Subject: Radio-controlled camera blimp for our field crews

Hello,

We film and survey monuments, building sites and outdoor events, and we build our field equipment in our own workshop. We need a radio-controlled helium blimp of the 10 m class that carries a camera close to people. We will build 12 a year.

It must carry any of our cameras: up to 4 kg and 280 x 180 x 180 mm, with a 1/4-20 UNC socket underneath. A second operator aims the camera. It must turn through a full circle, and tilt from 20 degrees above the horizon to straight down.

We charge 22.2 V packs. The drives should run for 0.7 h at 800 W, and a crew should change packs in five minutes with the ship full of gas. It flies below 120 m, in sun, dew and light rain. It must hover, climb and descend, and hold its place in a wind of 5 m/s. Between flights it stands on a level floor with the camera fitted.

If the drives stop, it must sink slowly. If the radio link is lost, the drives must stop and it must come down by itself. Hands and mooring lines must be kept off the propellers.

We inflate it in a tent 11.5 m long, with a door 3.2 m wide and 3.8 m high. Empty, it travels in a van with the hull rolled up, so no rigid unit may be longer than 2 m. Without gas and trim weights it should weigh 36 kg at most, so that two people can load it.

Parts and labour should stay below 16,000 euros a ship, without camera and gas. Our crews must be able to change a broken drive or electrical part with hand tools.

Regards,
Head of field equipment

The designer's answer:

**What has to be carried**

I budget 32 kg for the ship with a 0.9 kg camcorder and no trim weights. Leads, lines and fittings may bring that to 34.2 kg. A 4 kg camera adds 3.1 kg. The other load cases are 32 N of thrust at each propeller, 40 N on the camera table, and a landing at three times the gondola's estimated 12.6 kg: 371 N, or 93 N a skid leg.

**1. Lift sets the hull**

The hull is 10 m long and 2.76 m across. It holds about 37 m³, and at 1.03 kg/m³ helium lifts 38 kg. A slimmer hull of 2.4 m would pass the door more easily, but holds 37 x (2.4/2.76)² = 28 m³ and lifts 29 kg, less than the ship weighs.

Eight gores are cut 1,040 mm wide at most, since the skin stretches by 4%. Six would be 1,390 mm, which leaves 110 mm of a 1.5 m roll. A girth seam keeps each gore to 5.3 m long, at the cost of eight girth tapes.

**2. A skin that stretches, instead of an air bag inside**

At 150 m the gas swells by 1.8%, and 10 K of sun adds 3.4%. A ballonet would take this up, but needs a blower, a valve and power. I use elastic coated fabric, 0.35 mm thick, at 3 mbar, with a relief valve that opens at 6 mbar. The skin tension is 300 Pa x 1.38 m = 414 N/m.

**3. Three fins that a soft tail can hold**

Fins in a Y need one fin, one servo and one long lead fewer than a cross. The upper two stay within the hull's width, and the lower one clears the floor by about 480 mm. A tail built as one unit would be 2.5 m across and too big for the van, so each fin bolts into two shoes. The soft skin cannot hold a fin upright: a 10 mm tube hoop joins the rear shoes, and four lines brace each fin.

Each flap has about 0.17 m². At 5 m/s (15 Pa) that gives 2.6 N at 0.08 m, or 0.2 N m. The servo in the fin's root is rated at 0.95 N m. A fork on the flap passes torque only, and two hinges carry the flap.

**4. Thrust in any direction while hovering**

Flaps do nothing without airflow. Fixed propellers with a separate lifting fan would need a third motor. Instead, two 16-inch propellers, 1.2 m apart, sit on one shaft that tilts through 270 degrees. One propeller alone gives 32 x 0.6 = 19 N m of yaw.

- The thrust lines cross the shaft's axis, so the servo holds only the pods' weight: 2 x 0.65 kg at up to 50 mm is 0.64 N m, against 0.95 N m rated. Four grilles of 100 g, which the rings still need, add 0.19 N m at 49 mm on average. The 36:36 gears let the servo sit beside the through shaft.
- The shaft is 20 x 1.5 tube in 6061-T6. Thrust bends it by 32 N x 0.52 m = 16.7 N m. At the hub's pin hole that is 57 MPa, against a yield of about 275. The hole's edge may triple that, still below yield; its fatigue life has to be worked out before release.
- Guard rings stand 15 mm outside the blades, and clear the skin by about 150 mm at the worst tilt.

**5. Hanging a gondola from a balloon**

A gondola bonded to the belly would peel its patch from the edge. Six lines from oval patches carry it instead, and end on the legs of the two skid bows. I estimate 50 N at most in a line at rest, still to be tested. The shaft lies nearer the rear bow, so 64 N of downward thrust puts 51 N there, or 38 N in each sloping line if only two carry it. A line could then reach 88 N. Across a round patch of 130 mm that would be 677 N/m, more than the skin's tension round the hull. So the load patches measure 250 mm along the hull, which makes it 352 N/m, and 190 mm round it, about the most the seams allow. Along the hull the tension is only half as high, so whether the skin stays taut there is to be tested. Hook-and-loop tape on two saddles only locates the gondola.

**6. A camera between belly and floor**

A camera inside the gondola would see mostly skids and propellers, so the head hangs 1.2 m ahead of the tilt shaft. The largest camera swings within 188 mm of the tilt axis: half its length plus 25 mm of balance slot, by half its height. The axis lies 213 mm above the floor, which leaves 25 mm.

- **Tilt.** The table slides 52 mm, and the slot moves the camera fore and aft, until it balances. The 24:36 gears give 180 degrees and 0.88 N m rated, enough for a 4 kg camera 22 mm out of balance.
- **Pan.** The 48:36 gears turn the servo's 270 degrees into 360, with 0.44 N m rated. About 0.06 kg m² at 5 rad/s² needs 0.3 N m.
- **Hanging.** Two crossed tubes, lashed to four patches, carry the head. Four rubber buffers isolate it, and two lanyards back them up.

**7. Packs that fail separately**

Two 22.2 V, 16 Ah packs hold 710 Wh. Each feeds its own motor through its own fuse. One switch cuts both, and a separate 7.4 V pack keeps the ship steering.

**8. Coming down alone**

The ship is trimmed 2 kg heavy, because sun can add 1.6 kg of lift and would carry off a ship that is only 1 kg heavy. When the link is lost, the receiver stops the motors. After 10 s of silence a board with its own battery opens a vent valve for 3 minutes and releases about 3 kg of lift, an estimate to be tested. Sun may give back 1.6 kg, which leaves the ship 3.4 kg heavy. Without sun it is 5 kg heavy, so how hard it lands is to be tested.

**How it is made, at 12 a year**

- Gores: fabric stretched over pads, welded under 30 mm tape. Flat patches: laser-cut.
- Fin, flap and stay frames: 12 x 0.8 tube in 6061, bent or sawn.
- Gondola frame, controller clamps, yoke and cradle: 5052-H32 sheet, laser-cut and folded, with no tooling.
- Shoes, saddles, hinges, tray rails and head base: PA12 sintered from powder, because several follow the hull's curve.
- Gondola shell and nose: 1.5 mm ABS, vacuum-formed; this needs draft and a plug.
- Gears: acetal, turned and hobbed. Bearing housings and journals: turned 6061-T6.
- Bought: servos, motors, propellers, controllers, radios, packs, valves, 6804 bearings, plugs, stabiliser and fasteners.

**Leads**

The head's cables twist through its hollow shafts, and the motor leads coil loosely round the tilt shaft, so there are no slip rings. Leads on the hull hang in slack loops, because the skin grows. A rubber bead on the belly sheds water outside the gondola's rim.

**Assembly and service**

1. Join the gores one by one, weld on each one's patches while the hull is still open, and close the tail last.
2. Bond on the shoes and screw the hoop into them. Cover the fins, and fit their servos and flaps.
3. Pin the hubs to the tilt shaft, slide on the port side plate, rivet the cross members and deck to it, then add the starboard plate.
4. Add the saddles, pods, shell, skids, battery tray and nose.
5. Build the camera head from the top down.
6. Since the gas lifts 38 kg, moor the hull to the 40 kg of sandbags that come with each ship but aren't in the model yet. Fill it, bolt the fins into the shoes, tie their braces, hang the gondola, lash on the head, plug in and trim.

For a pack change, two screws free the nose and two thumb screws the tray. For repairs the gondola is untied and unplugged, and its skids and shell come off. The ship is 2 kg light without its 4 kg of packs or a 4 kg camera, and 10.6 kg without the gondola, so the crew first moors it to the same sandbags.

**Check against the brief**

- Camera of 4 kg, 280 x 180 x 180, 1/4-20: met by calculation; the cradle has 202 mm between its bolts, and 37.7 kg with grilles leaves 2.3 kg for trim.
- Second operator: met on board; the head has its own receiver and video transmitter. The operator's radio transmitter and video screen aren't in the model yet, and must be added.
- Full-circle pan: not shown; 270 x 48/36 = 360 degrees leaves no margin, so the servo's travel has to be measured, and a short one needs a larger pinion. Gondola and skids stand in the view aft.
- Tilt: met, from 30 degrees up to past straight down. Looking forward, the hull fills the picture above about 23 degrees. At 20 degrees that hides most of the upper half. Do this and the view aft suffice for you?
- 0.7 h at 800 W: met by calculation; 560 of 710 Wh, and 305 of 355 Wh in the port pack, which also feeds the head.
- Charging: met for the 22.2 V packs. Three small packs have 7.4 V: can you charge those?
- Packs in five minutes: to be tested.
- Wind of 5 m/s: met nose-on by calculation; drag is about 15 Pa x 6 m² x 0.1 = 9 N against 64 N. Missed broadside, where drag exceeds the thrust. Will you accept that it keeps its nose to the wind while the camera pans? Whether flaps and propellers can hold it there, against a hull that tends to swing broadside, is to be tested. The fins' share must be calculated first: 5 degrees off the wind, the hull turns with about 70 N m, against 38 at most from the propellers, with one in reverse.
- Hover, climb and descend: met by calculation; 64 N against 20 N of excess weight.
- Below 120 m in sun: met by calculation; 5.2% more gas stretches the girth by 2.6% and brings about 5 mbar, against 6 at the relief valve. Dew and light rain: to be tested.
- Standing with the camera fitted: to be tested. Only 25 mm remain on a level floor, and the soft skin, lashings and rubber give under a 4 kg camera.
- Sinking without drives: met by calculation in sun that warms the gas by 10 K. That adds 1.6 kg of lift to a ship that is 2 kg heavy, and leaves it 0.4 kg heavy. How fast it sinks without sun isn't shown, and must be worked out. Gas warmed by more than about 12 K would still lift it, so the warming in strong sun has to be measured. If the ship does rise, the pilot must switch off the transmitter, so that the vent valve opens.
- Descent after loss of link: to be tested.
- Hands and lines kept off the propellers: missed. The rings guard the blade tips, but their faces are open. Each ring needs a finger-proof grille on both faces, of 100 g at most to spare the tilt servo; the thrust this costs has to be measured. The faces lie only about 18 mm from the blades, so how so light a grille stays clear of them under a hand has to be worked out, and how the lower one passes the motor and the tabs that hold the ring.
- Tent and door: met; 10.1 m long, 2.76 m wide, 3.33 m high.
- Rigid units under 2 m: met; a fin with its flap is 1.68 m, the gondola across its guards 1.64 m.
- 36 kg: 32 to 34.2 kg estimated with the 0.9 kg camcorder; to be weighed. With a 4 kg camera left on it could reach 37.3 kg, which misses. So the camera comes off for loading, which leaves 33.3 kg at most, or 33.7 kg with the grilles.
- Hand-tool repairs: met for motors, servos and boards, which are screwed and plugged. Missed for the panel sockets, which are soldered; their leads must end in plugs or lugs. A speed controller without a plug in its supply leads would need a soldering iron, so each has one, and sits on a tacky pad that peels off, under a folded clamp with two screws; spares come with their plugs on. A vent valve glued to the hull would have to be cut out, so it screws into a ring that is cemented to its patch, and has a plug too. It is changed with the hull empty, and whether its rubber seal holds the gas is to be tested.
- 16,000 euros: not costed. Hobby-class servos and motors, folded sheet, and printing without moulds serve it.

The main trade-off is balance. The unballasted ship's centre of mass lies about 0.2 m behind the centre of lift, so with the small camera, at 34.2 kg, it carries 4.1 kg of shot in front and 1.7 kg behind.

The model that follows has no grilles yet, and I won't release it without them.

design.py (build123d, millimetres) builds the pieces and their assembly, and ends with product, the parts list, where each made piece names the folder of its shop programs. Its other words: bodies: what moves as one, the first standing still; joins: how the copies of a body hold; joints: a tree, each at 0 in the pose drawn; couples: gears, screws, belts and cables; cables: drawn only; order: each copy with the way it comes from, and how far; show: about six seconds of the product at work; yearly: how many are made in a year; spec: the ratings, loads, sizes and flows of such a product; drives: what moves each axis; tools: tool points with their payload; balances: it walks, flies, swims or balances. Part 1 of 4:

FILE: design.py
"""Radio-controlled camera blimp, 10 m: envelope, three fins, vectoring gondola and pan-and-tilt camera head."""
import functools
import math
from bisect import bisect
from collections import defaultdict
from contextlib import contextmanager

from build123d import *


# Envelope. x runs aft from the nose; clock angles run from the top toward port (-y).
AXIS_Z = 1950
HULL_ARCS = [(390, 54), (1090, 34), (3700, 18), (8900, 0), (18700, -12), (6500, -24), (1350, -49)]  # radius, slope at its end
CHORD_SAG = 0.15  # the arcs of the meridian are laid out in chords that stay this near them
# The hull is drawn as it flies, at 3 mbar: 37 m3 and 38 kg of lift. Its skin is elastic and needs no ballonet: 150 m of height with 10 K of sun swell it by 5 %.
FILM = 0.35
GORES, GIRTH_X, GORE_START_X = 8, 4950, 6
HOOP_STRETCH = 0.04  # at 3 mbar; the flat patterns are so much narrower than the hull
TAPE_W, TAPE_T = 30, 0.25
NOSE_DISC_X, PATCH_T = 20, 1
NOSE_LINER_X, TAIL_LINER_X, CROSS_LINER_D = 28, 9640, 90  # liners seal the seams where the tapes end
PATCH_TOP = FILM + PATCH_T  # a patch that crosses a seam steps over its tape, and is drawn without that step
ROUND_PATCHES = {"Bow patch": (1270, 190), "Front load patch": (3750, 250), "Middle load patch": (4750, 250),
                 "Rear load patch": (5780, 250), "Stern patch": (7980, 130), "Tail patch": (8620, 130), "Hoop patch": (9470, 150)}  # x, diameter; the load patches are ovals, so long along the hull
BRACE_PATCHES = {"Front brace patch": (8620, 110), "Rear brace patch": (9300, 100)}
BOW_CLOCK, LOAD_CLOCK, STERN_CLOCK = 125, 140, 145
SUSPENSION = {"Front load patch": 0, "Middle load patch": 1, "Rear load patch": 1}  # the skid bow that each line runs to
LOAD_PATCH_W = 190  # round the hull, just short of the seam tape
LOOP_W, LOOP_T, LOOP_ARCH, LOOP_RISE, LOOP_REACH = 15, 1, 4, 6, 30
RING_R, RING_WIRE = 18, 4
SLEEVE_LAP_X, SLEEVE_R, SLEEVE_X, SLEEVE_END_X, SLEEVE_SHOULDER, SLEEVE_FLAT_R = 9655, 190, 9875, 9975, 55, 40
PLEATS, PLEAT_R, PLEAT_FROM, PLEAT_TO = 12, 22, (9996, 44), (9905, 205)  # a fold's axis: x, radius
FILLER_D, FILLER_L, FILLER_FLANGE = 24, 50, 70
VALVE_D, VALVE_FLANGE, VALVE_PATCH_D, VALVE_SEAMS = 50, 90, 140, {0: "Vent valve", 4: "Relief valve"}  # where the top and keel seams cross the girth
VALVE_RING_H, VALVE_SEAL_T, VENT_PLUG_AT = 8, 2, (4910, 8)  # the vent valve screws into a ring; its plug's x, clock angle
CROSSING_D = VALVE_D + 1  # the gores' corners are cut back at each crossing, so that all gores are alike
POCKET_X = {"Front ballast pocket": 2300, "Rear ballast pocket": 6300}  # 1.2 litres each, for 5 kg of steel shot in sealed sachets
POCKET_D, POCKET_HEM, POCKET_DEPTH, POCKET_SINK = 420, 25, 40, 14
MOUTH_X, MOUTH_L, MOUTH_W, ZIP_L, ZIP_W, ZIP_T = -80, 160, 6, 190, 26, 1.5
ROOT_STRIP_X, ROOT_STRIP_W = (8690, 9405), 60  # guards the skin under each fin

# Fins. In a fin's plane x runs aft along the root, y out along the hinge line.
FIN_CLOCKS = {"port": 60, "lower": 180, "starboard": 300}
FIN_ORIGIN, FIN_RAKE = (9336, 500), 32
TUBE_D, TUBE_WALL, TUBE_BEND = 12, 0.8, 30  # the frame under the cloth
TUBE_SEAT = TUBE_D + 0.2
SPAN, TIP_RISE, TIP_FRONT_X = 1100, 30, -614
ROOT_END, ROOT_KINK, ROOT_FRONT = 165, -230, (-850, -152)
POST_X, POST_FOOT = -26, 14
CLOTH, SKIN_GAP, SKIN_LIFT, HEM_LAP, HEM_GAP, GLUE_LINE = 0.3, 1.5, 6, 20, 4, 0.1
BRACE_AT, BRACE_LUG_L, EAR_W, EAR_T, EYE_D, EYE_Z = (45, 85), 22, 12, 4, 5, 17  # the lugs lie so far from the tip's corners
FLAP_CHORD, FLAP_ROOT, FLAP_FOOT, FLAP_END, FLAP_RANGE = 154, 68, 60, 32, 45  # hinge and drive
TOP_HINGE_Y, HINGE_W, HINGE_WALL, HINGE_PLAY, FLAP_COLLAR_L = 940, 18, 3, 0.3, 10
FLAP_SERVO_Y, BLOCK_W, BLOCK_FROM, BLOCK_TO, BLOCK_FOOT, BLOCK_BEVEL, WEB_T, FOAM_T = 38, 24, -38, 44, -9, 5, 3, 3
HUB_BASE, HUB_TOP, HUB_TO, HUB_W, HUB_FLOAT, FORK_L = 4, 90, 58, 18, 1, 10
SHOE_L, SHOE_W, SHOE_FOOT, SHOE_FOOT_T, FRONT_SHOE_AT, REAR_SHOE_X = 40, 20, 64, 3, 105, 150  # fixings at the root
HOOP_X, HOOP_R, HOOP_D, HOOP_WALL = 9492, 402, 10, 1
HOOP_SEAT, JAW_W, JAW_L, OUTER_JAW, INNER_JAW, JAW_SCREW = HOOP_D + 0.2, 24, 22, 4, 9, 6.6

# Geared joint, used for thrust tilt, camera pan and camera tilt; z = 0 is the plate's inner face
BEARING_BORE, BEARING_D, BEARING_W, INNER_RING_D, OUTER_RING_BORE = 20, 32, 7, 23.8, 24.2
HOUSING_D, HOUSING_H, SEAT_D, SPIGOT_D, SPIGOT_H, SHOULDER_D, HOUSING_PCD = 52, 9, 31.98, 34, 1.8, 28, 43  # the seat is 32 N7
MODULE, WHEEL_TEETH, GEAR_W, GEAR_Z, BACKLASH = 1.5, 36, 8, 14.6, 0.06
PINION_TEETH = {"Thrust pinion": 36, "Pan pinion": 48, "Camera pinion": 24}
HUB_D, HUB_BORE, HUB_END, NOSE_D, NOSE_H, HUB_SCREW_Z = 32, 20.05, 31, 23.5, 1, 26.5
HORN_RECESS, HORN_EYE, HUB_PIN_HOLE, PIN_HOLE = 2, 7, 3, 3.1
JOURNAL_D, JOURNAL_BORE, FLANGE_D, FLANGE_T, FLANGE_PCD, STEP_PLAY = 19.96, 12, 48, 3, 40, 0.05
CHAMFER, M3_CLEAR, M4_CLEAR, RIVET_HOLE, CLINCH_HOLE, PILOT_29, PILOT_35 = 0.4, 3.4, 4.5, 4.1, 5.4, 2.3, 2.8
INSERT_D, INSERT_L = 5, 8

# Standard-size servo with a 25-tooth spline; z = 0 is the underside of its ears.
SERVO_L, SERVO_W, SERVO_EARS, SERVO_EAR_T, SERVO_UP, SERVO_DOWN, SERVO_MID = 40.4, 20, 54.5, 2.5, 10, 26.7, -10.1
SERVO_HOLES = [(SERVO_MID + x, y) for x in (-24.75, 24.75) for y in (-5, 5)]
SERVO_PLAY, SPLINE_D, HORN_D, HORN_T, HORN_TOP, HORN_PCD, ARM_HOLES, ARM_W = 0.5, 5.9, 20, 4.5, 16.6, 14, (15, 23), 9
LEAD_X, LEAD_Z, LEAD_NOTCH, PLUG_HOLE = SERVO_MID + (SERVO_L + SERVO_PLAY) / 2, 4 - SERVO_DOWN, 5, 14  # the hole passes an MR30 plug

# Plugs in the harness, each drawn mated with its socket; x runs along the lead
PLUGS = {"Servo plug": (26, 11.5, 5.5), "Head servo plug": (30, 9, 4), "Tail plug": (76, 40, 22), "Supply plug": (46, 21.5, 11)}
FIN_PLUG_X, FIN_PLUG_CLOCK, FIN_LEAD_CLOCK, FIN_LEAD_SIDES = 9200, 2.2, 4.5, {"port": 1, "lower": -1, "starboard": -1}  # the plug lies on the root strip
TAIL_PLUG_X, TAIL_PLUG_CLOCK, THRUST_PLUG_AT, PAN_PLUG_Y, TILT_PLUG_AT = 4740, 177, (-45, 45), -62, (24, 105)
VENT_BIGHT, FIN_BIGHT = 175, 110  # the leads' slack for the skin's stretch hangs so deep, behind the tail plug

# Gondola; the origin is the middle of the tilt shaft
SHAFT_X, SHAFT_Z, SHAFT_D, SHAFT_WALL, PROP_Y, THRUST_RANGE = 4300, 295, 20, 1.5, 600, (-180, 90)
PHASE_D, BUNDLE_D, COIL_R, COIL_Y, COIL_QUARTERS = 3.5, 7.6, 22, (175, 275), 9  # three 2.5 mm2 silicone cores, coiled loosely round the shaft
TIE_W, TIE_T, TIE_HEAD, LEAD_TIE_Y, MOTOR_PLUG, MOTOR_PLUG_Y = 4.8, 1.3, (8, 7.9, 5.6), (305, 450), (8.4, 34, 22), 355
CLIP_X, CLIP_D, CLIP_W, CLIP_T, CLIP_REACH, HEAD_CLIP = -32, 8, 10, 1.2, 12, (-215, 233)
GROMMET_AT, GROMMET_HOLE, GROMMET_BORE, GROMMET_D, GROMMET_LIP = (-475, 222), 16, 12, 21, 2
SHEET, HEAVY_SHEET, THICK_SHEET, FRAME_Y = 2, 3, 4, 85
SIDE_OUTLINE = [(-412, -50), (128, -50), (150, 10), (150, 245), (-555, 245), (-555, 165), (-525, 100), (-450, 100), (-450, 10)]
SIDE_WINDOWS = [((-335, 110), (150, 190)), ((-180, 110), (120, 190)), ((-10, 185), (180, 70))]
CHANNEL_H, RIVET_H, CROSS_L, CROSS_X, CROSS_RIVET, SKID_SCREW_Y = 24, 15, 50, (-380, 100), 17, 45
DECK_L, DECK_RIVET, BOARD_DECK, DECK_HOLE, DECK_HOLE_X = 240, 100, (10, 135), 30, 30
PACK, PACK_Y, STRAP_X, STRAP_W, STRAP_T = (190, 65, 76), 33, 55, 25, 1.5
TRAY_AT, TRAY_X, TRAY_Y, TRAY_PLAY, TRAY_LOCK = (-230, -10), (-474, -126), 79, 0.6, (-461, 77)  # TRAY_AT lies under the middle of the packs
TRAY_WINDOWS = [(-452, (22, 90)), (-383, (84, 110))]  # x, size; the first is the handle
RAIL_W, RAIL_WALL, RAIL_LIP_X, RAIL_LUG, RAIL_SCREW_X, RAIL_SCREW_Z = 16, 4, -446, 12, (-400, -270, -140), -20
THUMB_HEAD, THUMB_COLLAR, THUMB_L = (16, 3.5), (8, 9.5), 10  # DIN 464 M4 x 10: diameter, height
SHELF, SWITCH_PANEL, PANEL_L = (-490, 128), (-560, 200), 60
MAIN_BUSH, RADIO_BUSH = 22, 12
RESERVES = {"Radio": 1, "Vent": -1}  # the side on which each 7.4 V pack has its socket, fuse and switch
SWITCHES = {"Main switch": (0, MAIN_BUSH, (50, 50, 45)),
            **{name + " switch": (side * 48, RADIO_BUSH, (29, 19, 28)) for name, side in RESERVES.items()}}  # y, bush, case
FITTINGS = {"Pack socket": (-430, 100, 90, 32), "Pack fuse": (-430, 160, 90, 53),
            "Radio socket": (-490, 150, 0, 25), "Radio fuse": (-497, 185, 0, 53)}  # x, z, turn, pitch of the two screws
SOCKETS, SOCKET_RISE = {"Pack socket": (22, 11, 28), "Radio socket": (16, 8.5, 20)}, 8  # XT90 and XT60
FUSE_HOLDER, FOOT_T, FOOT_END = (44, 20, 18), 3, 4.5
PADS, PAD_T = {"Flight battery": (190, 25), "Radio battery": (48, 40), "Vent battery": (48, 25), "Video battery": (58, 25)}, 2
POWER_BOARD, POWER_AT, SERVO_BOARD, SERVO_AT, VENT_BOARD, VENT_AT = (140, 46), (-40, -42), (110, 76), (-55, 24), (56, 54), (78, -38)
BOARD_T, BOARD_CORNER, BOARD_INSET, SPACER_H = 1.6, 3, 5, 8
POWER_PLUGS = {"battery": (-43, 15), "head": (42, 13)}
VENT_PLUGS = {"battery": (-15, -12), "receiver": (-17, 7), "valve": (4, -11)}
SERVO_PLUGS = {"battery": (-46, -14), "receiver": (10, 30), "tilt": (-32, 0), "port flap": (-18, 0), "lower flap": (-4, 0),
               "starboard flap": (10, 0), "port": (14, 12), "starboard": (19, 12)}
ESC, ESC_AT, RECEIVER, RECEIVER_AT = (68, 25, 10), (-80, 95), (47, 25, 14), (45, 50)
ESC_CLAMP_X, ESC_CLAMP_W, ESC_CLAMP_FOOT, ESC_CLAMP_PITCH = -70, 30, 21, 18  # the two screws lie so far below the controller's middle
SUPPLY_PLUG_AT, SUPPLY_PINS = (-250, 100), 5.5  # on the bar between the side plate's windows
RADIO_PACK, SMALL_PACK, RESERVE_Y, RESERVE_OUT = (96, 47, 25), (58, 30, 16), 26, 12
AERIAL, AERIAL_T, AERIAL_X, AERIAL_CLOCK = (80, 20), 3, 4360, 162
SADDLE_X, SADDLE_T, SADDLE_Y, SADDLE_Z, SADDLE_PAD, SADDLE_SCREW_Z = {"Front saddle": -420, "Rear saddle": 120}, 20, 125, 205, 56, (215, 235)
BELLY_PATCH = (-175, 1030, 400)  # middle, length, width
DRIP_OFF, DRIP_W, DRIP_H = 22, 6, 5  # the drip bead lies so far outside the gondola's rim
TUB_FLOOR, TUB_RIM, TUB_WALL, TUB_FILLET, TUB_SLOT, DRAIN_HOLE, DRAIN_Y = -55, 272, 1.5, 20, 25, 9, 60
TUB_FOOT, TUB_MOUTH = (-145, 730, 230), (-175, 930, 310)  # middle, length, width
CAP_LAP, CAP_GAP, CAP_EASE, LUG_Z, LUG_H = 24, 0.1, 2, 254, 16  # the nose stands off further toward the floor, where the shell comes out thicker
SWITCH_WINDOW, WINDOW_CORNER, SWITCH_BUSH = (124, 56), 15, 12
TRIM_LEG, TRIM_T, TRIM_W, TRIM_H = 8, 2, 4, 3.5
BOW_W, BOW_FLAT, BOW_ANGLE, BOW_TAB = 50, 75, 65, 34
HANGER_DOWN, HANGER_HOLE, HANGER_L, HANGER_COLLAR, HANGER_R, HANGER_WIRE = 80, 6.6, 13, (20, 3), 14, 8  # an M6 eye bolt, so far down each leg
RUNNER_D, RUNNER_WALL, RUNNER_FROM, RUNNER_TO, RUNNER_BEND, RUNNER_TOE, RUNNER_TURN = 20, 1.5, -480, 420, 80, 40, 30
END_PLUG_HEAD, END_PLUG_L, END_PLUG_WALL = 3, 11, 1.2
MOUNT_W, MOUNT_L, MOUNT_Y, MOUNT_PITCH, MOUNT_BORE, MOTOR_LEAD_Y, MOTOR_LEAD_SLOT = 30, 60, -76, 36, 20.03, -20.5, (25, 11)  # the slot passes the motor's plug
MOUNT_EAR, MOUNT_SLIT, CLAMP_SCREWS = 10, 1.5, [(-18, -9), (-18, 9)]
SPIDER_HUB, SPIDER_ROOT, SPIDER_ARM, SPIDER_TAPER, SPIDER_TAB, SPIDER_SCREW_Z, SPIDER_CLOCKS = 56, 34, 18, 190, 30, 22, (30, 150, 270)
MOTOR_D, MOTOR_H, MOTOR_BASE, MOTOR_BASE_T, STATOR_D, MOTOR_PCD, MOTOR_EYE, PROP_PCD = 57, 27, 49, 4, 50, 25, 12, 12  # 5010 outrunner
PROP_HUB_D, PROP_HUB_H, PROP_PITCH, BLADE = 24, 6, 137, [(9, 9), (38, 25), (75, 36), (128, 32), (176, 21), (203, 8)]  # radius, chord
GUARD_R, GUARD_T, GUARD_H, GUARD_Z = 218, 1.5, 46, 26

# Camera head
HEAD_X, HEAD_Z, HEAD_PATCH_D = 3100, 475, 290
BASE_R, BASE_RIM_R, BASE_H, BASE_FLOOR, BASE_WALL, BOSS_L = 112, 130, 155, 4, 2.5, 24
GX_D, GX_FLANGE, GX_BACK, GX_FRONT, GX_BORE, GX_PLUG_L, GX_SEAT, GX_AT = 16, 19, 7.5, 11.5, 13.2, 40, 28, (108.5, 22)  # GX16-6 socket and plug
STAY_L, STAY_ANGLE, STAY_Z, STAY_PIN, STAY_LUG = 660, 41, (24, 37), 120, 310
STAY_PATCH_D, STAY_PATCH_X, STAY_PATCH_CLOCK = 130, 310, 11  # each lashing has 90 or more between ring and lug, in which it is drawn tight
PAN_PLATE_R, PAN_GAP, PILLAR_R, BUFFER_R, BUFFER_D, BUFFER_H, BUFFER_STUD = 90, 40, 75, 72, 15, 15, 10
COVER_R, COVER_RIM_R, COVER_H, COVER_WALL, COVER_SEAM, COVER_SCREW_R, SCREW_HEAD_HOLE = 100, 116, 57, 2, 0.6, 82, 10
# A camera 280 long, 180 wide and 180 high swings within 188 of the tilt axis, at either end of the balance slot.
YOKE_Z, YOKE_W, YOKE_DROP, CRADLE_W, CRADLE_L, CRADLE_DROP = 52, 64, 210, 226, 132, 47  # the yoke is wide enough to clear the ram of the brake
CRADLE_FLANGE, CRADLE_BOLT_X, CRADLE_BOLT_DOWN, CRADLE_TRAVEL, CRADLE_ARM_W, CRADLE_WINDOW = 30, 14, 20, 52, 52, ((-15, 62), (70, 26))
BALANCE_SLOT, CAMERA_PAD, CAMERA_STRAP_X = 50, (112, 70, 1), 45
YOKE_Y = CRADLE_W / 2 + HUB_END
CAMERA, CAMERA_CORNER, LENS_D, LENS_L = (150, 80, 86), 24, 64, 42
TRIPOD_D, TRIPOD_PITCH, TRIPOD_SCREW_L = 6.35, 1.27, 9  # 1/4-20 UNC tripod socket
STABILISER, STABILISER_Z = (40, 26, 12), 155
PAN_RANGE, CAMERA_RANGE = (-180, 180), (-150, 30)

PATCHES = {**ROUND_PATCHES, **BRACE_PATCHES, "Camera patch": (HEAD_X, HEAD_PATCH_D), "Stay patch": (HEAD_X + STAY_PATCH_X, STAY_PATCH_D)}  # x, diameter
GONDOLA_PATCH = (SHAFT_X + BELLY_PATCH[0], *BELLY_PATCH[1:])

UP = (Align.CENTER, Align.CENTER, Align.MIN)
DOWN = (Align.CENTER, Align.CENTER, Align.MAX)


def polar(r, degrees):
    return Vector(r, 0).rotate(Axis.Z, degrees)


def circle_of(diameter, count, start=0):
    return [polar(diameter / 2, start + 360 * k / count) for k in range(count)]


# ---------------------------------------------------------------- envelope
@functools.cache
def meridian():
    """Points of the gas face from nose to tail, each with its outward normal."""
    nodes, slope = [(Vector(0, 0), Vector(-1, 0))], 90
    for radius, end in HULL_ARCS:
        centre = nodes[-1][0] - nodes[-1][1] * radius
        count = math.ceil(math.radians(slope - end) / math.sqrt(8 * CHORD_SAG / radius))
        normals = [polar(1, 90 + slope + (end - slope) * (k + 1) / count) for k in range(count)]
        nodes, slope = nodes + [(centre + n * radius, n) for n in normals], end
    return nodes


GORE_END_X = meridian()[-1][0].X


def section(x, lift=0):
    """The point (x, radius) that lies lift outside the gas face at station x."""
    nodes = meridian()
    k = min(bisect([p.X for p, _ in nodes], x), len(nodes) - 1)
    (a, m), (b, n) = nodes[k - 1], nodes[k]
    t = (x - a.X) / (b.X - a.X)
    return (a + m * lift) * (1 - t) + (b + n * lift) * t


def run(start, end, lift):
    return [section(start, lift), *(p + n * lift for p, n in meridian() if start + 0.02 < p.X < end - 0.02), section(end, lift)]


def on_hull(x, lift):
    """The tangent plane on top of the hull at station x."""
    at, aft = section(x, lift), section(x + 0.01, lift) - section(x, lift)
    return Plane((at.X, 0, at.Y), x_dir=(aft.X, 0, aft.Y), z_dir=(-aft.Y, 0, aft.X))


def layer(start, end, low, high, arc):
    """A sheet that lies on top of the hull between two lifts; with low None, all that is under it."""
    outer = run(start, end, high)
    inner = [Vector(outer[0].X, 0), Vector(outer[-1].X, 0)] if low is None else run(start, end, low)
    with BuildPart() as sheet:
        with BuildSketch(Plane.XZ.rotated((arc / 2, 0, 0))):
            Polygon(*inner, *outer[::-1], align=None)
        revolve(axis=Axis.X, revolution_arc=-arc)
    return sheet.part


def oval(length, width):
    with BuildSketch() as outline:
        Circle(width / 2) if length == width else RectangleRounded(length, width, width / 4)
    return outline.sketch


def skin_at(x, length, width, low, high):
    """The part of a layer round station x, in the axes of the tangent plane there."""
    arc = 3 * math.degrees(math.asin(width / 2 / section(x).Y))
    return on_hull(x, 0).location.inverse() * layer(x - length / 2 - 10, min(x + length / 2 + 10, GORE_END_X), low, high, arc)


def spot(x, length, width, low=FILM, high=PATCH_TOP):
    """A round or oval piece of a layer."""
    with BuildPart() as patch:
        extrude(oval(length, width), amount=80, both=True)
        add(skin_at(x, length, width, low, high), mode=Mode.INTERSECT)
    return patch.part


def girth_radius(x):
    """The radius that a flat patch takes when it is laid round the hull at station x."""
    return section(x).Y / on_hull(x, 0).z_dir.Z


def drum(x, lift):
    """All that lies under such a patch, in the axes of the tangent plane."""
    with BuildPart() as body:
        with Locations((0, 0, -girth_radius(x))):
            Cylinder(girth_radius(x) + lift, 2 * HEAD_PATCH_D, rotation=(0, 90, 0))
    return body.part


def flat_patch(x, d, low=FILM, high=PATCH_TOP, width=None):
    """A disc or an oval that is cut flat; it is drawn curved round the hull only, and not along it"""
    with BuildPart() as patch:
        with BuildSketch():
            Ellipse(d / 2, girth_radius(x) * math.sin((width or d) / 2 / girth_radius(x)))
        extrude(amount=40, both=True)
        add(drum(x, high), mode=Mode.INTERSECT)
        add(drum(x, low), mode=Mode.SUBTRACT)
    return patch.part


def gore(start, end):
    with BuildPart() as panel:
        add(layer(start, end, 0, FILM, 360 / GORES))
        with Locations(*[Rot(side * 180 / GORES, 0, 0) * on_hull(GIRTH_X, 0).location for side in (-1, 1)]):
            Cylinder(CROSSING_D / 2, 60, mode=Mode.SUBTRACT)
    return panel.part


def make_fore_gore():
    return gore(GORE_START_X, GIRTH_X)


def make_aft_gore():
    return gore(GIRTH_X, GORE_END_X)


def tape(start, end, width=TAPE_W, thickness=TAPE_T):
    with BuildPart() as length:
        add(layer(start, end, FILM, FILM + thickness, 20))
        Box(3 * GORE_END_X, width, 3 * AXIS_Z, mode=Mode.INTERSECT)
    return length.part


def make_fore_tape():
    return tape(NOSE_DISC_X, GIRTH_X - CROSSING_D / 2)


def make_aft_tape():
    return tape(GIRTH_X + CROSSING_D / 2, SLEEVE_LAP_X)


def make_girth_tape():
    return layer(GIRTH_X - TAPE_W / 2, GIRTH_X + TAPE_W / 2, FILM, FILM + TAPE_T, 360 / GORES - math.degrees(CROSSING_D / section(GIRTH_X).Y))


def make_root_strip():
    return tape(*ROOT_STRIP_X, ROOT_STRIP_W, PATCH_T)


def band(start, end, low, high):
    """A layer that goes right round the hull."""
    with BuildPart() as sheet:
        with BuildSketch():
            Polygon(*run(start, end, low), *run(start, end, high)[::-1], align=None)
        revolve(axis=Axis.X)
    return sheet.part


def make_nose_disc():
    return band(0, NOSE_DISC_X, FILM, PATCH_TOP)


def make_nose_liner():
    return band(0, NOSE_LINER_X, -TAPE_T, 0)


def make_tail_liner():
    return band(TAIL_LINER_X, GORE_END_X, -TAPE_T, 0)


def make_cross_liner():
    return flat_patch(GIRTH_X, CROSS_LINER_D, -TAPE_T, 0)


def make_valve_liner():
    with BuildPart() as liner:
        add(make_cross_liner())
        Hole(CROSSING_D / 2)
    return liner.part


def make_valve_patch():
    with BuildPart() as patch:
        add(flat_patch(GIRTH_X, VALVE_PATCH_D))
        Hole(CROSSING_D / 2)
    return patch.part


def make_patch(name):
    return flat_patch(*PATCHES[name], width=LOAD_PATCH_W if name in SUSPENSION else None)


def make_gondola_patch():
    return spot(*GONDOLA_PATCH)


def make_drip_bead():
    """Rain and dew that run down the belly drop off it, outside the gondola's rim."""
    with BuildPart() as bead:
        with BuildSketch():
            for off, mode in ((DRIP_OFF + DRIP_W, Mode.ADD), (DRIP_OFF, Mode.SUBTRACT)):
                SlotOverall(TUB_MOUTH[1] + 2 * off, TUB_MOUTH[2] + 2 * off, mode=mode)
        extrude(amount=80, both=True)
        add(skin_at(*GONDOLA_PATCH, PATCH_TOP, PATCH_TOP + DRIP_H), mode=Mode.INTERSECT)
    return bead.part


def bulge(lift):
    """The swell of a full ballast pocket."""
    radius = ((POCKET_D / 2 - POCKET_HEM) ** 2 + POCKET_DEPTH ** 2) / (2 * POCKET_DEPTH)
    with BuildPart() as body:
        with Locations(Pos(0, 0, POCKET_DEPTH - POCKET_SINK - radius) * Rot(0, 90, 0)):
            Sphere(radius + lift)
        Cylinder(POCKET_D / 2, 60, mode=Mode.INTERSECT)
    return body.part


def pocket_body(x, lift):
    """The hull and the bulge of a ballast pocket, lift outside the gas face."""
    with BuildPart() as body:
        add(bulge(lift))
        add(spot(x, POCKET_D, POCKET_D, -POCKET_DEPTH, lift))
    return body.part


def make_ballast_pocket(name):
    with BuildPart() as pocket:
        add(pocket_body(POCKET_X[name], PATCH_TOP))
        add(pocket_body(POCKET_X[name], FILM), mode=Mode.SUBTRACT)
        with BuildSketch(), Locations((MOUTH_X, 0)):
            SlotOverall(MOUTH_L, MOUTH_W, rotation=90)
        extrude(amount=POCKET_DEPTH, mode=Mode.SUBTRACT)
    return pocket.part


def make_zip():
    with BuildPart() as fastener:
        with Locations((MOUTH_X, 0)):
            Box(ZIP_W, ZIP_L, POCKET_DEPTH, align=UP)
        add(bulge(PATCH_TOP + ZIP_T), mode=Mode.INTERSECT)
        add(bulge(PATCH_TOP), mode=Mode.SUBTRACT)
    return fastener.part


def sleeve_body(lift):
    """All that the gathered tail sleeve holds, grown by lift."""
    lap = [section(x, FILM + lift) for x in (SLEEVE_LAP_X, GORE_END_X)]
    with BuildPart() as body:
        with BuildSketch() as profile:
            knee = Vector(SLEEVE_X + SLEEVE_SHOULDER + lift, SLEEVE_R + lift)
            Polygon((lap[0].X, 0), *lap, knee, (SLEEVE_END_X + lift, SLEEVE_FLAT_R), (SLEEVE_END_X + lift, 0), align=None)
            fillet(profile.vertices().sort_by_distance(knee)[0], SLEEVE_SHOULDER + lift)
        revolve(axis=Axis.X)
        fold = Vector(*PLEAT_TO) - Vector(*PLEAT_FROM)
        with Locations(*[Rot(360 * (k + 0.5) / PLEATS, 0, 0) * Plane(Vector(*PLEAT_FROM), z_dir=fold).location for k in range(PLEATS)]):
            Cylinder(PLEAT_R - lift, 1.3 * fold.length, align=UP, mode=Mode.SUBTRACT)
    return body.part


def make_tail_sleeve():
    with BuildPart() as sleeve:
        add(sleeve_body(FILM))
        add(sleeve_body(0), mode=Mode.SUBTRACT)
        with Locations(Plane.YZ.offset(SLEEVE_END_X)):
            Cylinder(FILLER_D / 2 + 0.5, 10, mode=Mode.SUBTRACT)
    return sleeve.part


def strip(points, thickness):
    """The edge view of a bent strip along its middle line; the inside radius of each bend is one thickness."""
    line = [Vector(*p) for p in points]
    ways = [(b - a).normalized() for a, b in zip(line, line[1:])]
    pairs = list(zip([ways[0], *ways], [*ways, ways[-1]]))
    aside = [(a + b).rotate(Axis.Z, 90) * (thickness / 2 / (1 + a.dot(b))) for a, b in pairs]
    with BuildSketch() as edge:
        Polygon(*[p + s for p, s in zip(line, aside)], *[p - s for p, s in zip(line, aside)][::-1], align=None)
        for p, s, (a, b) in list(zip(line, aside, pairs))[1:-1]:
            inward = s * math.copysign(1, a.cross(b).Z)
            fillet(edge.vertices().sort_by_distance(p + inward)[0], thickness)
            fillet(edge.vertices().sort_by_distance(p - inward)[0], 2 * thickness)
    return edge.sketch


LOOP_LINE = [(-LOOP_REACH, LOOP_T / 2), (-LOOP_ARCH, LOOP_T / 2), (-LOOP_ARCH, LOOP_RISE),
             (LOOP_ARCH, LOOP_RISE), (LOOP_ARCH, LOOP_T / 2), (LOOP_REACH, LOOP_T / 2)]


def make_webbing_loop():
    with BuildPart() as loop:
        extrude(Plane.XZ * strip(LOOP_LINE, LOOP_T), amount=LOOP_W / 2, both=True)
    return loop.part


def make_ring():
    with BuildPart() as ring:
        Torus(RING_R, RING_WIRE / 2)
    return ring.part


def make_filling_valve():
    with BuildPart() as valve:
        Cylinder(FILLER_FLANGE / 2, 2, align=UP)
        Cylinder(FILLER_D / 2, 12, align=DOWN)
        Cylinder(FILLER_D / 2 + 4, FILLER_L, align=UP)
        with Locations((0, 0, FILLER_L)):
            Cylinder(FILLER_D - 2, 22, align=DOWN)  # screw cap
        fillet(valve.edges().group_by(Axis.Z)[-1], 8)
    return valve.part


def make_valve_ring():
    """Cemented to its patch; the vent valve's neck screws into it."""
    with BuildPart() as ring:
        Cylinder(VALVE_FLANGE / 2, 2 * VALVE_RING_H)
        add(Pos(0, 0, -PATCH_TOP) * drum(GIRTH_X, PATCH_TOP), mode=Mode.SUBTRACT)
        Hole(VALVE_D / 2)
    return ring.part


def make_valve_seal():
    bore, rim = CROSSING_D / 2, VALVE_FLANGE / 2
    return turned([(bore, 0), (rim, 0), (rim, VALVE_SEAL_T), (bore, VALVE_SEAL_T)])


def make_hull_valve(screwed):
    """The case that the relief valve and the vent valve share; the first has a soft flange on a patch, the second a flat one on a seal."""
    with BuildPart() as valve:
        Cylinder(VALVE_FLANGE / 2, 8)
        if screwed:
            Box(2 * VALVE_FLANGE, 2 * VALVE_FLANGE, VALVE_FLANGE, align=DOWN, mode=Mode.SUBTRACT)
        else:
            add(Pos(0, 0, -PATCH_TOP) * drum(GIRTH_X, PATCH_TOP), mode=Mode.SUBTRACT)
        Cylinder(VALVE_D / 2, 40, align=DOWN)
        Cylinder(VALVE_D / 2 + 5, 14, align=UP)
        with Locations((0, 0, 14)), PolarLocations(17, 6):
            Hole(5, 8)
    return valve.part


# ---------------------------------------------------------------- fins
FIN = Plane((FIN_ORIGIN[0], 0, FIN_ORIGIN[1]), x_dir=Vector(1, 0, 0).rotate(Axis.Y, FIN_RAKE), z_dir=(0, -1, 0))


def tip(x, above=0):
    return Vector(x, SPAN + above + x * math.tan(math.radians(TIP_RISE)))


def in_fin(point):
    return FIN.to_local_coords(Vector(point.X, 0, point.Y))


def straight(line, k, after, before):
    """A frame's straight number k, from so far after its first corner to so far before the next."""
    way = (line[k + 1] - line[k]).normalized()
    return line[k] + way * after, line[k + 1] - way * before


FIN_LINE = [Vector(ROOT_END, 0), Vector(ROOT_KINK, 0), Vector(*ROOT_FRONT), tip(TIP_FRONT_X), tip(POST_X), Vector(POST_X, POST_FOOT)]
FLAP_LINE = [Vector(0, FLAP_FOOT), tip(0), tip(FLAP_CHORD), Vector(FLAP_CHORD, FLAP_ROOT), Vector(FLAP_END, FLAP_ROOT)]
ROOT_WAY = (FIN_LINE[1] - FIN_LINE[2]).normalized()
FRONT_SEAT = Plane(FIN_LINE[2] + ROOT_WAY * FRONT_SHOE_AT, x_dir=ROOT_WAY, z_dir=(0, 0, 1))
REAR_SEAT = Plane.XY.shift_origin((REAR_SHOE_X, 0, 0))
FLAP_SERVO = Plane((0, FLAP_SERVO_Y, 0), x_dir=(-1, 0, 0), z_dir=(0, 1, 0))
BRACE_SEATS = [Plane(at, x_dir=polar(1, TIP_RISE), z_dir=(0, 0, 1)) for at in straight(FIN_LINE, 3, *BRACE_AT)]
HINGE_Y = (HUB_TOP + HINGE_PLAY + HINGE_W / 2, TOP_HINGE_Y)  # the lower hinge lies between hub and collar, and takes the flap's end load
FLAP_COLLAR_Y = HINGE_Y[0] + HINGE_W / 2 + HINGE_PLAY
CLOTH_FROM = FLAP_COLLAR_Y + FLAP_COLLAR_L + SKIN_GAP
FIN_HOLES = [*[(seat.origin, M3_CLEAR) for seat in (FRONT_SEAT, REAR_SEAT, *BRACE_SEATS)], *[(Vector(POST_X, y), PIN_HOLE) for y in HINGE_Y]]
FIN_FOLDS = [FIN_LINE[2:4]]
FIN_HEMS = [straight(FIN_LINE, 0, ROOT_END - BLOCK_FROM + HEM_GAP, 10), straight(FIN_LINE, 1, 10, FRONT_SHOE_AT + SHOE_L / 2 + 2 * HEM_GAP),
            straight(FIN_LINE, 3, *[at + BRACE_LUG_L / 2 + HEM_GAP for at in BRACE_AT]),
            (Vector(POST_X, TOP_HINGE_Y - HINGE_W / 2 - HEM_GAP), Vector(POST_X, CLOTH_FROM))]
FLAP_FOLDS = [(Vector(0, CLOTH_FROM), Vector(0, TOP_HINGE_Y - HINGE_W / 2 - SKIN_GAP)), (Vector(0, TOP_HINGE_Y + HINGE_W / 2 + SKIN_GAP), tip(0))]
FLAP_HEMS = [straight(FLAP_LINE, 1, 20, 55), straight(FLAP_LINE, 2, 55, TUBE_BEND), straight(FLAP_LINE, 3, TUBE_BEND, HUB_TO - FLAP_END + HEM_GAP)]
FOLD_R = (TUBE_D + CLOTH + GLUE_LINE) / 2


def bent_tube(points, d, wall, radius, holes=()):
    with BuildPart() as tube:
        with BuildLine() as path:
            FilletPolyline(*points, radius=radius)
        with BuildSketch(Plane(points[0], z_dir=points[1] - points[0])):
            Circle(d / 2)
            Circle(d / 2 - wall, mode=Mode.SUBTRACT)
        sweep(path=path.line)
        for at, size in holes:
            with Locations(at):
                Cylinder(size / 2, 2 * d, mode=Mode.SUBTRACT)
    return tube.part


def make_fin_frame():
    return bent_tube(FIN_LINE, TUBE_D, TUBE_WALL, TUBE_BEND, FIN_HOLES)


def make_flap_frame():
    return bent_tube(FLAP_LINE, TUBE_D, TUBE_WALL, TUBE_BEND)


def fin_panel():
    """The outer side of the fin's cover, cut away round the shoe, the servo block, the hinges and the brace lugs."""
    edge, block, servo = -TUBE_D / 2 - SKIN_GAP, BLOCK_FROM - SKIN_GAP, POST_X + TUBE_D / 2
    root = [in_fin(section(x, SKIN_LIFT)) for x in (8545, 8900, 9200, 9285)]
    with BuildSketch() as panel:
        with BuildLine():
            ThreePointArc(*root[:3])
            Polyline(root[2], (block, root[3].Y), (block, FLAP_SERVO_Y + SKIN_GAP), (servo, FLAP_SERVO_Y + SKIN_GAP), (servo, CLOTH_FROM),
                     (edge, CLOTH_FROM), tip(edge, 7), *straight(FIN_LINE, 2, -8, -8)[::-1], root[0])
        make_face()
        with Locations(*[(POST_X / 2, y) for y in HINGE_Y]):
            Rectangle(-POST_X + TUBE_D + 2 * (HINGE_WALL + SKIN_GAP), HINGE_W + 2 * SKIN_GAP, mode=Mode.SUBTRACT)
        with Locations(FRONT_SEAT.location * Pos(0, TUBE_D, 0)):
            Rectangle(SHOE_L + 4 * SKIN_GAP, 60, align=(Align.CENTER, Align.MAX), mode=Mode.SUBTRACT)
        with Locations(*[seat.location for seat in BRACE_SEATS]):
            Rectangle(BRACE_LUG_L + 2 * SKIN_GAP, TUBE_D + 2 * SKIN_GAP, mode=Mode.SUBTRACT)
    return panel.sketch


def flap_panel():
    hub, foot = HUB_W / 2 + SKIN_GAP, FLAP_ROOT - TUBE_D / 2
    with BuildSketch() as panel:
        Polygon(tip(FLAP_CHORD, 7), tip(0, 7), (0, CLOTH_FROM), (hub, CLOTH_FROM), (hub, FLAP_ROOT + TUBE_D), (HUB_TO + SKIN_GAP, FLAP_ROOT + TUBE_D),
                (HUB_TO + SKIN_GAP, foot), (FLAP_CHORD, foot), align=None)
        with Locations((0, TOP_HINGE_Y)):
            Rectangle(TUBE_D + 2 * (HINGE_WALL + SKIN_GAP), HINGE_W + 2 * SKIN_GAP, mode=Mode.SUBTRACT)
    return panel.sketch


def inner_panel(panel, corners):
    """The side of a cover that carries the hems ends over the middle of the tubes."""
    with BuildSketch() as inner:
        Polygon(*corners[::-1], align=None)
        add(panel, mode=Mode.INTERSECT)
    return inner.sketch


def fin_cloth():
    return fin_panel(), inner_panel(fin_panel(), [Vector(POST_X, 0), *FIN_LINE[1:5]]), FIN_FOLDS, FIN_HEMS


def flap_cloth():
    return flap_panel(), inner_panel(flap_panel(), [Vector(0, FLAP_ROOT), *FLAP_LINE[1:4]]), FLAP_FOLDS, FLAP_HEMS


def hemmed_cover(outer, inner, folds, hems):
    """One piece of cloth. Its hems wrap the frame's other tubes; then it is folded round the leading tube, and glued down on their laps."""
    with BuildPart() as cover:
        extrude(Pos(0, 0, -TUBE_D / 2) * inner, amount=CLOTH, dir=(0, 0, -1))
        for edges, radius, lap in ((hems, TUBE_D / 2, HEM_LAP), (folds, FOLD_R, 0)):
            for start, end in edges:
                way = end - start
                with BuildSketch(Plane(start + Vector(0, 0, radius - TUBE_D / 2), x_dir=way.rotate(Axis.Z, 90), z_dir=way)):
                    Circle(radius + CLOTH)
                    Circle(radius, mode=Mode.SUBTRACT)
                    Rectangle(TUBE_D, 2 * TUBE_D, align=(Align.MAX, Align.CENTER), mode=Mode.SUBTRACT)
                    if lap:
                        with Locations((0, radius)):
                            Rectangle(lap, CLOTH, align=(Align.MAX, Align.MIN))
                extrude(amount=way.length)
        extrude(Pos(0, 0, 2 * FOLD_R - TUBE_D / 2) * outer, amount=CLOTH, dir=(0, 0, 1))
    return cover.part


def make_fin_cover():
    return hemmed_cover(*fin_cloth())


def make_flap_cover():
    return hemmed_cover(*flap_cloth())


def make_brace_lug():
    """A fork that is pinned over a tube, with an eye for a line to each side."""
    with BuildPart() as lug:
        with BuildSketch(), Locations((0, EAR_T / 2)):
            RectangleRounded(BRACE_LUG_L, TUBE_D + EAR_T, 2)
        extrude(amount=SHOE_W / 2, both=True)
        with BuildSketch(Plane.ZX.offset(TUBE_D / 2)):
            SlotCenterToCenter(2 * EYE_Z, EAR_W)
            with GridLocations(2 * EYE_Z, 0, 2, 1):
                Circle(EYE_D / 2, mode=Mode.SUBTRACT)
        extrude(amount=EAR_T)
        with BuildSketch(Plane.YZ), Locations((-TUBE_D, 0)):
            SlotCenterToCenter(2 * TUBE_D, TUBE_SEAT)
        extrude(amount=BRACE_LUG_L, both=True, mode=Mode.SUBTRACT)
        Cylinder(M3_CLEAR / 2, 2 * SHOE_W, mode=Mode.SUBTRACT)
    return lug.part


def make_servo_block():
    """Closes the fin frame at its root and carries the flap servo."""
    with BuildPart() as block:
        with BuildSketch():
            Polygon((BLOCK_FROM, BLOCK_FOOT), (BLOCK_TO, BLOCK_FOOT), (BLOCK_TO, FLAP_SERVO_Y), (BLOCK_FROM, FLAP_SERVO_Y), align=None)
        extrude(amount=BLOCK_W / 2, both=True)
        chamfer(block.edges().filter_by(Axis.X).group_by(Axis.Y)[0], BLOCK_BEVEL)
        with BuildSketch():  # web that fills the fin's outline under the flap
            web_end, web_top = FLAP_CHORD + TUBE_D / 2, FLAP_FOOT - 8
            Polygon((BLOCK_TO, 7), (REAR_SHOE_X - 24, 7), (REAR_SHOE_X - 20, 12), (web_end, 12), (web_end, web_top), (BLOCK_TO, web_top), align=None)
        extrude(amount=WEB_T / 2, both=True)
        with BuildSketch(Plane.YZ):
            Circle(TUBE_SEAT / 2)
        extrude(amount=BLOCK_TO, both=True, mode=Mode.SUBTRACT)
        with BuildSketch(FLAP_SERVO):
            with Locations((-POST_X + TUBE_D, 0)):
                SlotCenterToCenter(2 * TUBE_D, TUBE_SEAT)
        extrude(amount=POST_FOOT - FLAP_SERVO_Y - 1, mode=Mode.SUBTRACT)
        with Locations(FLAP_SERVO):
            with Locations((SERVO_MID, 0)):
                Box(SERVO_L + SERVO_PLAY, SERVO_W + SERVO_PLAY, SERVO_DOWN + SERVO_PLAY, align=DOWN, mode=Mode.SUBTRACT)
            with Locations(*SERVO_HOLES):
                Hole(PILOT_29 / 2, 13)
            with Locations((LEAD_X, 0)):
                Hole(LEAD_NOTCH / 2, -LEAD_Z)
            with Locations((LEAD_X, 0, LEAD_Z)):  # the lead's plug goes out to either side
                Cylinder(PLUG_HOLE / 2, BLOCK_W, rotation=(90, 0, 0), mode=Mode.SUBTRACT)
    return block.part


def make_root_pad():
    with BuildPart() as pad:
        with Locations(((BLOCK_FROM + BLOCK_TO) / 2, BLOCK_FOOT - FOAM_T / 2)):
            Box(BLOCK_TO - BLOCK_FROM, FOAM_T, BLOCK_W - 2 * BLOCK_BEVEL)
    return pad.part


def make_flap_hub():
    """Joins both ends of the flap frame. It floats over the servo's arm and takes it in a fork, so that the servo bears torque only."""
    seat = FLAP_SERVO.offset(HORN_TOP + HUB_FLOAT)
    with BuildPart() as hub:
        with BuildSketch(seat):
            with Locations(((HUB_W / 2 - HUB_TO) / 2, 0)):
                SlotOverall(HUB_TO + HUB_W / 2, HUB_W)
        extrude(amount=HUB_BASE)
        with BuildSketch(seat):
            Circle(HUB_W / 2)
        extrude(amount=HUB_TOP - seat.origin.Y)
        with BuildSketch(seat):
            with Locations((-(FLAP_END + HUB_TO) / 2, 0)):
                Rectangle(HUB_TO - FLAP_END, HUB_W)
        extrude(amount=FLAP_ROOT + 4 - seat.origin.Y)
        with BuildSketch(Plane.YZ.offset(FLAP_END)):
            with Locations((FLAP_ROOT + TUBE_D, 0)):
                SlotCenterToCenter(2 * TUBE_D, TUBE_SEAT)
        extrude(amount=HUB_TO, mode=Mode.SUBTRACT)
        with Locations(seat.offset(HUB_TOP - seat.origin.Y)):
            CounterSinkHole(TUBE_SEAT / 2, TUBE_SEAT / 2 + 0.6, HUB_TOP - FLAP_FOOT, 90)
        with BuildSketch(seat), Locations((FORK_L / 2 - ARM_HOLES[-1], 0)):
            Rectangle(FORK_L, HUB_W)
            Rectangle(FORK_L, ARM_W + HINGE_PLAY, mode=Mode.SUBTRACT)
        extrude(amount=-HUB_FLOAT - HORN_T)
    return hub.part


def make_flap_collar():
    with BuildPart() as collar:
        Cylinder(HUB_W / 2, FLAP_COLLAR_L, align=UP)
        with Locations((0, 0, FLAP_COLLAR_L)):
            CounterSinkHole(TUBE_SEAT / 2, TUBE_SEAT / 2 + 0.6, FLAP_COLLAR_L, 90)
    return collar.part


HINGE_SCREWS = (POST_X / 2, POST_X)


def make_hinge_half():
    """Two halves clamp the post, are pinned through it, and let the flap's tube turn."""
    with BuildPart() as half:
        with BuildSketch(Plane.XZ):
            with Locations((POST_X / 2, 0)):
                SlotCenterToCenter(-POST_X, TUBE_D + 2 * HINGE_WALL)
            with Locations((POST_X, 0)):
                RectangleRounded(TUBE_D + 2 * HINGE_WALL, TUBE_D + 2 * HINGE_WALL, HINGE_WALL)
            Rectangle(-4 * POST_X, TUBE_D, align=(Align.CENTER, Align.MAX), mode=Mode.SUBTRACT)
            Circle(TUBE_D / 2 + HINGE_PLAY, mode=Mode.SUBTRACT)
            with Locations((POST_X, 0)):
                Circle(TUBE_D / 2, mode=Mode.SUBTRACT)
                Rectangle(-1.3 * POST_X, 0.6, mode=Mode.SUBTRACT)  # the slit that the screw draws shut
        extrude(amount=HINGE_W / 2, both=True)
        with Locations(*[(x, 0, 0) for x in HINGE_SCREWS]):
            Cylinder(M3_CLEAR / 2, 3 * TUBE_D, mode=Mode.SUBTRACT)
    return half.part


def shoe(seat, x, shift=0):
    """A fork for the root tube on a foot that lies on the patch at station x."""
    at = FIN.location * seat.location
    with BuildPart() as fork:
        with BuildSketch(Plane(at)):
            with Locations((0, -10)):
                RectangleRounded(SHOE_L, 36, 4)
        extrude(amount=SHOE_W / 2, both=True)
        add(on_hull(x, 0) * Pos(shift, 0) * flat_patch(x, SHOE_FOOT, PATCH_TOP - 1, PATCH_TOP + SHOE_FOOT_T))
        add(on_hull(x, 0) * drum(x, PATCH_TOP), mode=Mode.SUBTRACT)
        with BuildSketch(Plane(at * Plane.YZ.location)):
            with Locations((TUBE_D, 0)):
                SlotCenterToCenter(2 * TUBE_D, TUBE_SEAT)
        extrude(amount=SHOE_L / 2, both=True, mode=Mode.SUBTRACT)
        with Locations(at):
            Cylinder(M3_CLEAR / 2, 2 * SHOE_W, mode=Mode.SUBTRACT)
    return fork.part


def make_front_shoe():
    return shoe(FRONT_SEAT, ROUND_PATCHES["Tail patch"][0])


HOOP_SCREW = Pos(HOOP_X + JAW_SCREW, 0, HOOP_R + HOOP_SEAT / 2 + OUTER_JAW)


def make_hoop_shoe():
    """The rear shoe, with jaws that open aft; a screw through both, behind the hoop, shuts it in."""
    arc, height, x = math.degrees(JAW_W / HOOP_R), OUTER_JAW + HOOP_SEAT + INNER_JAW, ROUND_PATCHES["Hoop patch"][0]
    with BuildPart() as clamp:
        with BuildSketch(Plane.XZ.rotated((arc / 2, 0, 0))):
            with Locations((HOOP_X, HOOP_R)):
                with Locations(((JAW_L - HOOP_SEAT) / 2 - OUTER_JAW, (OUTER_JAW - INNER_JAW) / 2)):
                    RectangleRounded(JAW_L, height, 2)
                with Locations((-11, -7)):
                    Rectangle(20, 18, rotation=-FIN_RAKE)  # the neck, which leans on the fork
                with Locations((HOOP_D, 0)):
                    SlotCenterToCenter(2 * HOOP_D, HOOP_SEAT, mode=Mode.SUBTRACT)
        revolve(axis=Axis.X, revolution_arc=-arc)
        with Locations(HOOP_SCREW):
            CounterBoreHole(PILOT_29 / 2, M3_CLEAR / 2, OUTER_JAW + 1, height + 1)
        add(shoe(REAR_SEAT, x, -12))
        add(on_hull(x, 0) * drum(x, PATCH_TOP), mode=Mode.SUBTRACT)
    return clamp.part


def make_hoop():
    with BuildPart() as hoop:
        with BuildSketch(Plane.XZ):
            with Locations((HOOP_R, 0)):
                Circle(HOOP_D / 2)
                Circle(HOOP_D / 2 - HOOP_WALL, mode=Mode.SUBTRACT)
        revolve(axis=Axis.Z)  # its two ends are butt-welded and dressed flush; drawn endless
    return hoop.part


# ---------------------------------------------------------------- geared joint
HOUSING_HOLES, FLANGE_HOLES, HORN_HOLES = circle_of(HOUSING_PCD, 3, 60), circle_of(FLANGE_PCD, 3), circle_of(HORN_PCD, 4, 45)
BEARING_Z = HOUSING_H - BEARING_W
HUB_SCREW = Pos(0, 0, HUB_SCREW_Z) * Rot(0, -90, 0)


def servo_place(pinion, turn=180):
    return Pos(MODULE * (WHEEL_TEETH + PINION_TEETH[pinion]) / 2, 0) * Rot(0, 0, turn)


def joint_cuts(servo=None):
    """What is cut from a plate for a bearing housing and, if it has one, its servo."""
    with BuildSketch() as cuts:
        Circle(SPIGOT_D / 2 + 0.1)
        with Locations(*HOUSING_HOLES):
            Circle(M3_CLEAR / 2)
        if servo:
            with Locations(servo * Pos(SERVO_MID, 0)):
                RectangleRounded(SERVO_L + SERVO_PLAY, SERVO_W + SERVO_PLAY, 1)
            with Locations(servo), Locations(*SERVO_HOLES):
                Circle(M3_CLEAR / 2)
            with Locations(servo * Pos(LEAD_X, 0)):
                Circle(LEAD_NOTCH / 2)
    return cuts.sketch


def turned(points):
    """A turned piece from its half section (radius, z)."""
    with BuildPart() as piece:
        with BuildSketch(Plane.XZ):
            Polygon(*points, align=None)
        revolve(axis=Axis.Z)
    return piece.part


def make_bearing_housing():
    rim, bore, c = HOUSING_D / 2, SEAT_D / 2, CHAMFER
    with BuildPart() as housing:
        add(turned([(SHOULDER_D / 2, -SPIGOT_H), (SPIGOT_D / 2 - c, -SPIGOT_H), (SPIGOT_D / 2, c - SPIGOT_H), (SPIGOT_D / 2, 0), (rim, 0), (rim, HOUSING_H - c),
                    (rim - c, HOUSING_H), (bore + c, HOUSING_H), (bore, HOUSING_H - c), (bore, BEARING_Z), (SHOULDER_D / 2, BEARING_Z)]))
        with Locations(*HOUSING_HOLES):
            Cylinder(3 / 2, 3 * HOUSING_H, mode=Mode.SUBTRACT)
    return housing.part


def make_bearing_ring(inside, outside):
    with BuildPart() as ring:
        Cylinder(outside / 2, BEARING_W, align=UP)
        Hole(inside / 2)
    return ring.part

def gear_outline(teeth, start=0):
    """Involute teeth of 20 degrees, the first one centred at start."""
    pitch = MODULE * teeth / 2
    base, root, crest = pitch * math.cos(math.radians(20)), pitch - 1.25 * MODULE, pitch + MODULE

    def half(r):
        roll = math.acos(min(base / r, 1))
        return math.degrees((math.pi * MODULE / 2 - BACKLASH) / (2 * pitch) + math.tan(math.radians(20)) - math.radians(20) - math.tan(roll) + roll)

    with BuildSketch() as outline:
        with BuildLine():
            for k in range(teeth):
                a, flank = start + 360 * k / teeth, (root, pitch, crest)
                ThreePointArc(*[polar(r, a - half(r)) for r in flank])
                Line(polar(crest, a - half(crest)), polar(crest, a + half(crest)))
                ThreePointArc(*[polar(r, a + half(r)) for r in flank[::-1]])
                Line(polar(root, a + half(root)), polar(root, a + 360 / teeth - half(root)))
        make_face()
    return outline.sketch


def make_collar():
    """Its noses bear on the inner rings only; a screw through it into the shaft is the driving pin."""
    bore, nose, rim, c = HUB_BORE / 2, NOSE_D / 2, HUB_D / 2, CHAMFER
    with BuildPart() as collar:
        add(turned([(bore, HOUSING_H + c), (bore + c, HOUSING_H), (nose, HOUSING_H), (nose, HOUSING_H + NOSE_H), (rim, HOUSING_H + NOSE_H),
                    (rim, HUB_END - NOSE_H), (nose, HUB_END - NOSE_H), (nose, HUB_END), (bore + c, HUB_END), (bore, HUB_END - c)]))
        with Locations(HUB_SCREW):
            Cylinder(HUB_PIN_HOLE / 2, 2 * HUB_D, mode=Mode.SUBTRACT)
    return collar.part


def make_gear_wheel():
    with BuildPart() as wheel:
        extrude(Pos(0, 0, GEAR_Z) * gear_outline(WHEEL_TEETH), amount=GEAR_W)
        Hole(HUB_BORE / 2)
        add(make_collar())
    return wheel.part


def make_pinion(name):
    teeth = PINION_TEETH[name]
    with BuildPart() as pinion:
        extrude(gear_outline(teeth), amount=GEAR_W)
        Cylinder(HORN_D / 2 + 0.05, HORN_RECESS, align=UP, mode=Mode.SUBTRACT)
        Hole(HORN_EYE / 2)
        with Locations(*HORN_HOLES):
            Hole(M3_CLEAR / 2)
    return pinion.part


JOURNAL_PLATES = {"Pan shaft": THICK_SHEET, "Trunnion": HEAVY_SHEET}
JOURNAL_SEATS = {"Pan shaft": YOKE_Z + THICK_SHEET, "Trunnion": HUB_END + HEAVY_SHEET}
JOURNAL_PINS = {"Pan shaft": (0, 180), "Trunnion": (0,)}  # the camera hangs on the pan shaft's pins, so it has two
JOURNAL_STEPS = {"Pan shaft": [(JOURNAL_D, PAN_GAP - BEARING_Z + STEP_PLAY), (NOSE_D, PAN_GAP - BEARING_Z + STEP_PLAY)], "Trunnion": []}  # diameter, z
JOURNAL_NECKS = {"Pan shaft": NOSE_D, "Trunnion": JOURNAL_D}
JOURNAL_END = -1


def make_journal(name):
    """A hollow flanged shaft; the cables run through it. The pan shaft's shoulder stops on the lower bearing, where its pin holes line up."""
    seat, r, c = JOURNAL_SEATS[name], JOURNAL_D / 2, CHAMFER
    with BuildPart() as journal:
        add(turned([(JOURNAL_BORE / 2, JOURNAL_END), (r - c, JOURNAL_END), (r, JOURNAL_END + c), *[(d / 2, z) for d, z in JOURNAL_STEPS[name]],
                    (JOURNAL_NECKS[name] / 2, seat), (FLANGE_D / 2, seat), (FLANGE_D / 2, seat + FLANGE_T), (JOURNAL_BORE / 2, seat + FLANGE_T)]))
        with Locations(*[hole + Vector(0, 0, seat) for hole in FLANGE_HOLES]):
            Cylinder(M3_CLEAR / 2, 3 * FLANGE_T, mode=Mode.SUBTRACT)
        with Locations(*[Rot(0, 0, turn) * HUB_SCREW for turn in JOURNAL_PINS[name]]):
            Cylinder(3 / 2, JOURNAL_D, align=UP, mode=Mode.SUBTRACT)
    return journal.part


def make_servo_case():
    with BuildPart() as case:
        with BuildSketch(Plane.XY.offset(-SERVO_DOWN)), Locations((SERVO_MID, 0)):
            RectangleRounded(SERVO_L, SERVO_W, 1)
        extrude(amount=SERVO_DOWN + SERVO_UP)
        with BuildSketch():
            with Locations((SERVO_MID, 0)):
                RectangleRounded(SERVO_EARS, SERVO_W, 1.5)
            with Locations(*SERVO_HOLES):
                Circle(M3_CLEAR / 2, mode=Mode.SUBTRACT)  # the bores of the brass eyelets that sit in its 4.4 holes
        extrude(amount=SERVO_EAR_T)
        with Locations((0, 0, SERVO_UP)):
            Cylinder(6.5, 1.6, align=UP)
            Cylinder(SPLINE_D / 2 + 0.05, 12, mode=Mode.SUBTRACT)
    return case.part


def make_servo_output(arm):
    """The spline with its aluminium horn: an arm or a disc."""
    with BuildPart() as output:
        with BuildSketch(Plane.XY.offset(HORN_TOP)):
            if arm:
                with Locations((-ARM_HOLES[-1] / 2, 0)):
                    SlotCenterToCenter(ARM_HOLES[-1], ARM_W)
            else:
                Circle(HORN_D / 2)
            with Locations(*([(-x, 0) for x in ARM_HOLES] if arm else HORN_HOLES)):
                Circle(3 / 2, mode=Mode.SUBTRACT)
        extrude(amount=-HORN_T)
        with Locations((0, 0, HORN_TOP)):
            Cylinder(SPLINE_D / 2, HORN_TOP - SERVO_UP + 6, align=DOWN)
    return output.part


# ---------------------------------------------------------------- gondola
CROSS_Z = TUB_FLOOR + TUB_WALL
THRUST_SERVO, PAN_SERVO, CAMERA_SERVO = servo_place("Thrust pinion"), servo_place("Pan pinion", 90), servo_place("Camera pinion")
UPRIGHT = Rot(0, 0, 90)
SIDE_RIVETS = [*[(x + dx, CROSS_Z + RIVET_H) for x in CROSS_X for dx in (-CROSS_RIVET, CROSS_RIVET)],
               *[(BOARD_DECK[0] + dx, BOARD_DECK[1] - RIVET_H) for dx in (-DECK_RIVET, DECK_RIVET)],
               *[at for d in (-CROSS_RIVET, CROSS_RIVET) for at in ((SHELF[0] + d, SHELF[1] - RIVET_H), (SWITCH_PANEL[0] + RIVET_H, SWITCH_PANEL[1] + d))]]
SADDLE_SCREWS = [(x, z) for x in SADDLE_X.values() for z in SADDLE_SCREW_Z]
RAIL_SCREWS = [(x, RAIL_SCREW_Z) for x in RAIL_SCREW_X]
CHANNEL_LINE = [(SHEET / 2 - FRAME_Y, CHANNEL_H), (SHEET / 2 - FRAME_Y, SHEET / 2), (FRAME_Y - SHEET / 2, SHEET / 2), (FRAME_Y - SHEET / 2, CHANNEL_H)]
STRAP_Y = PACK_Y + PACK[1] / 2 + STRAP_T / 2
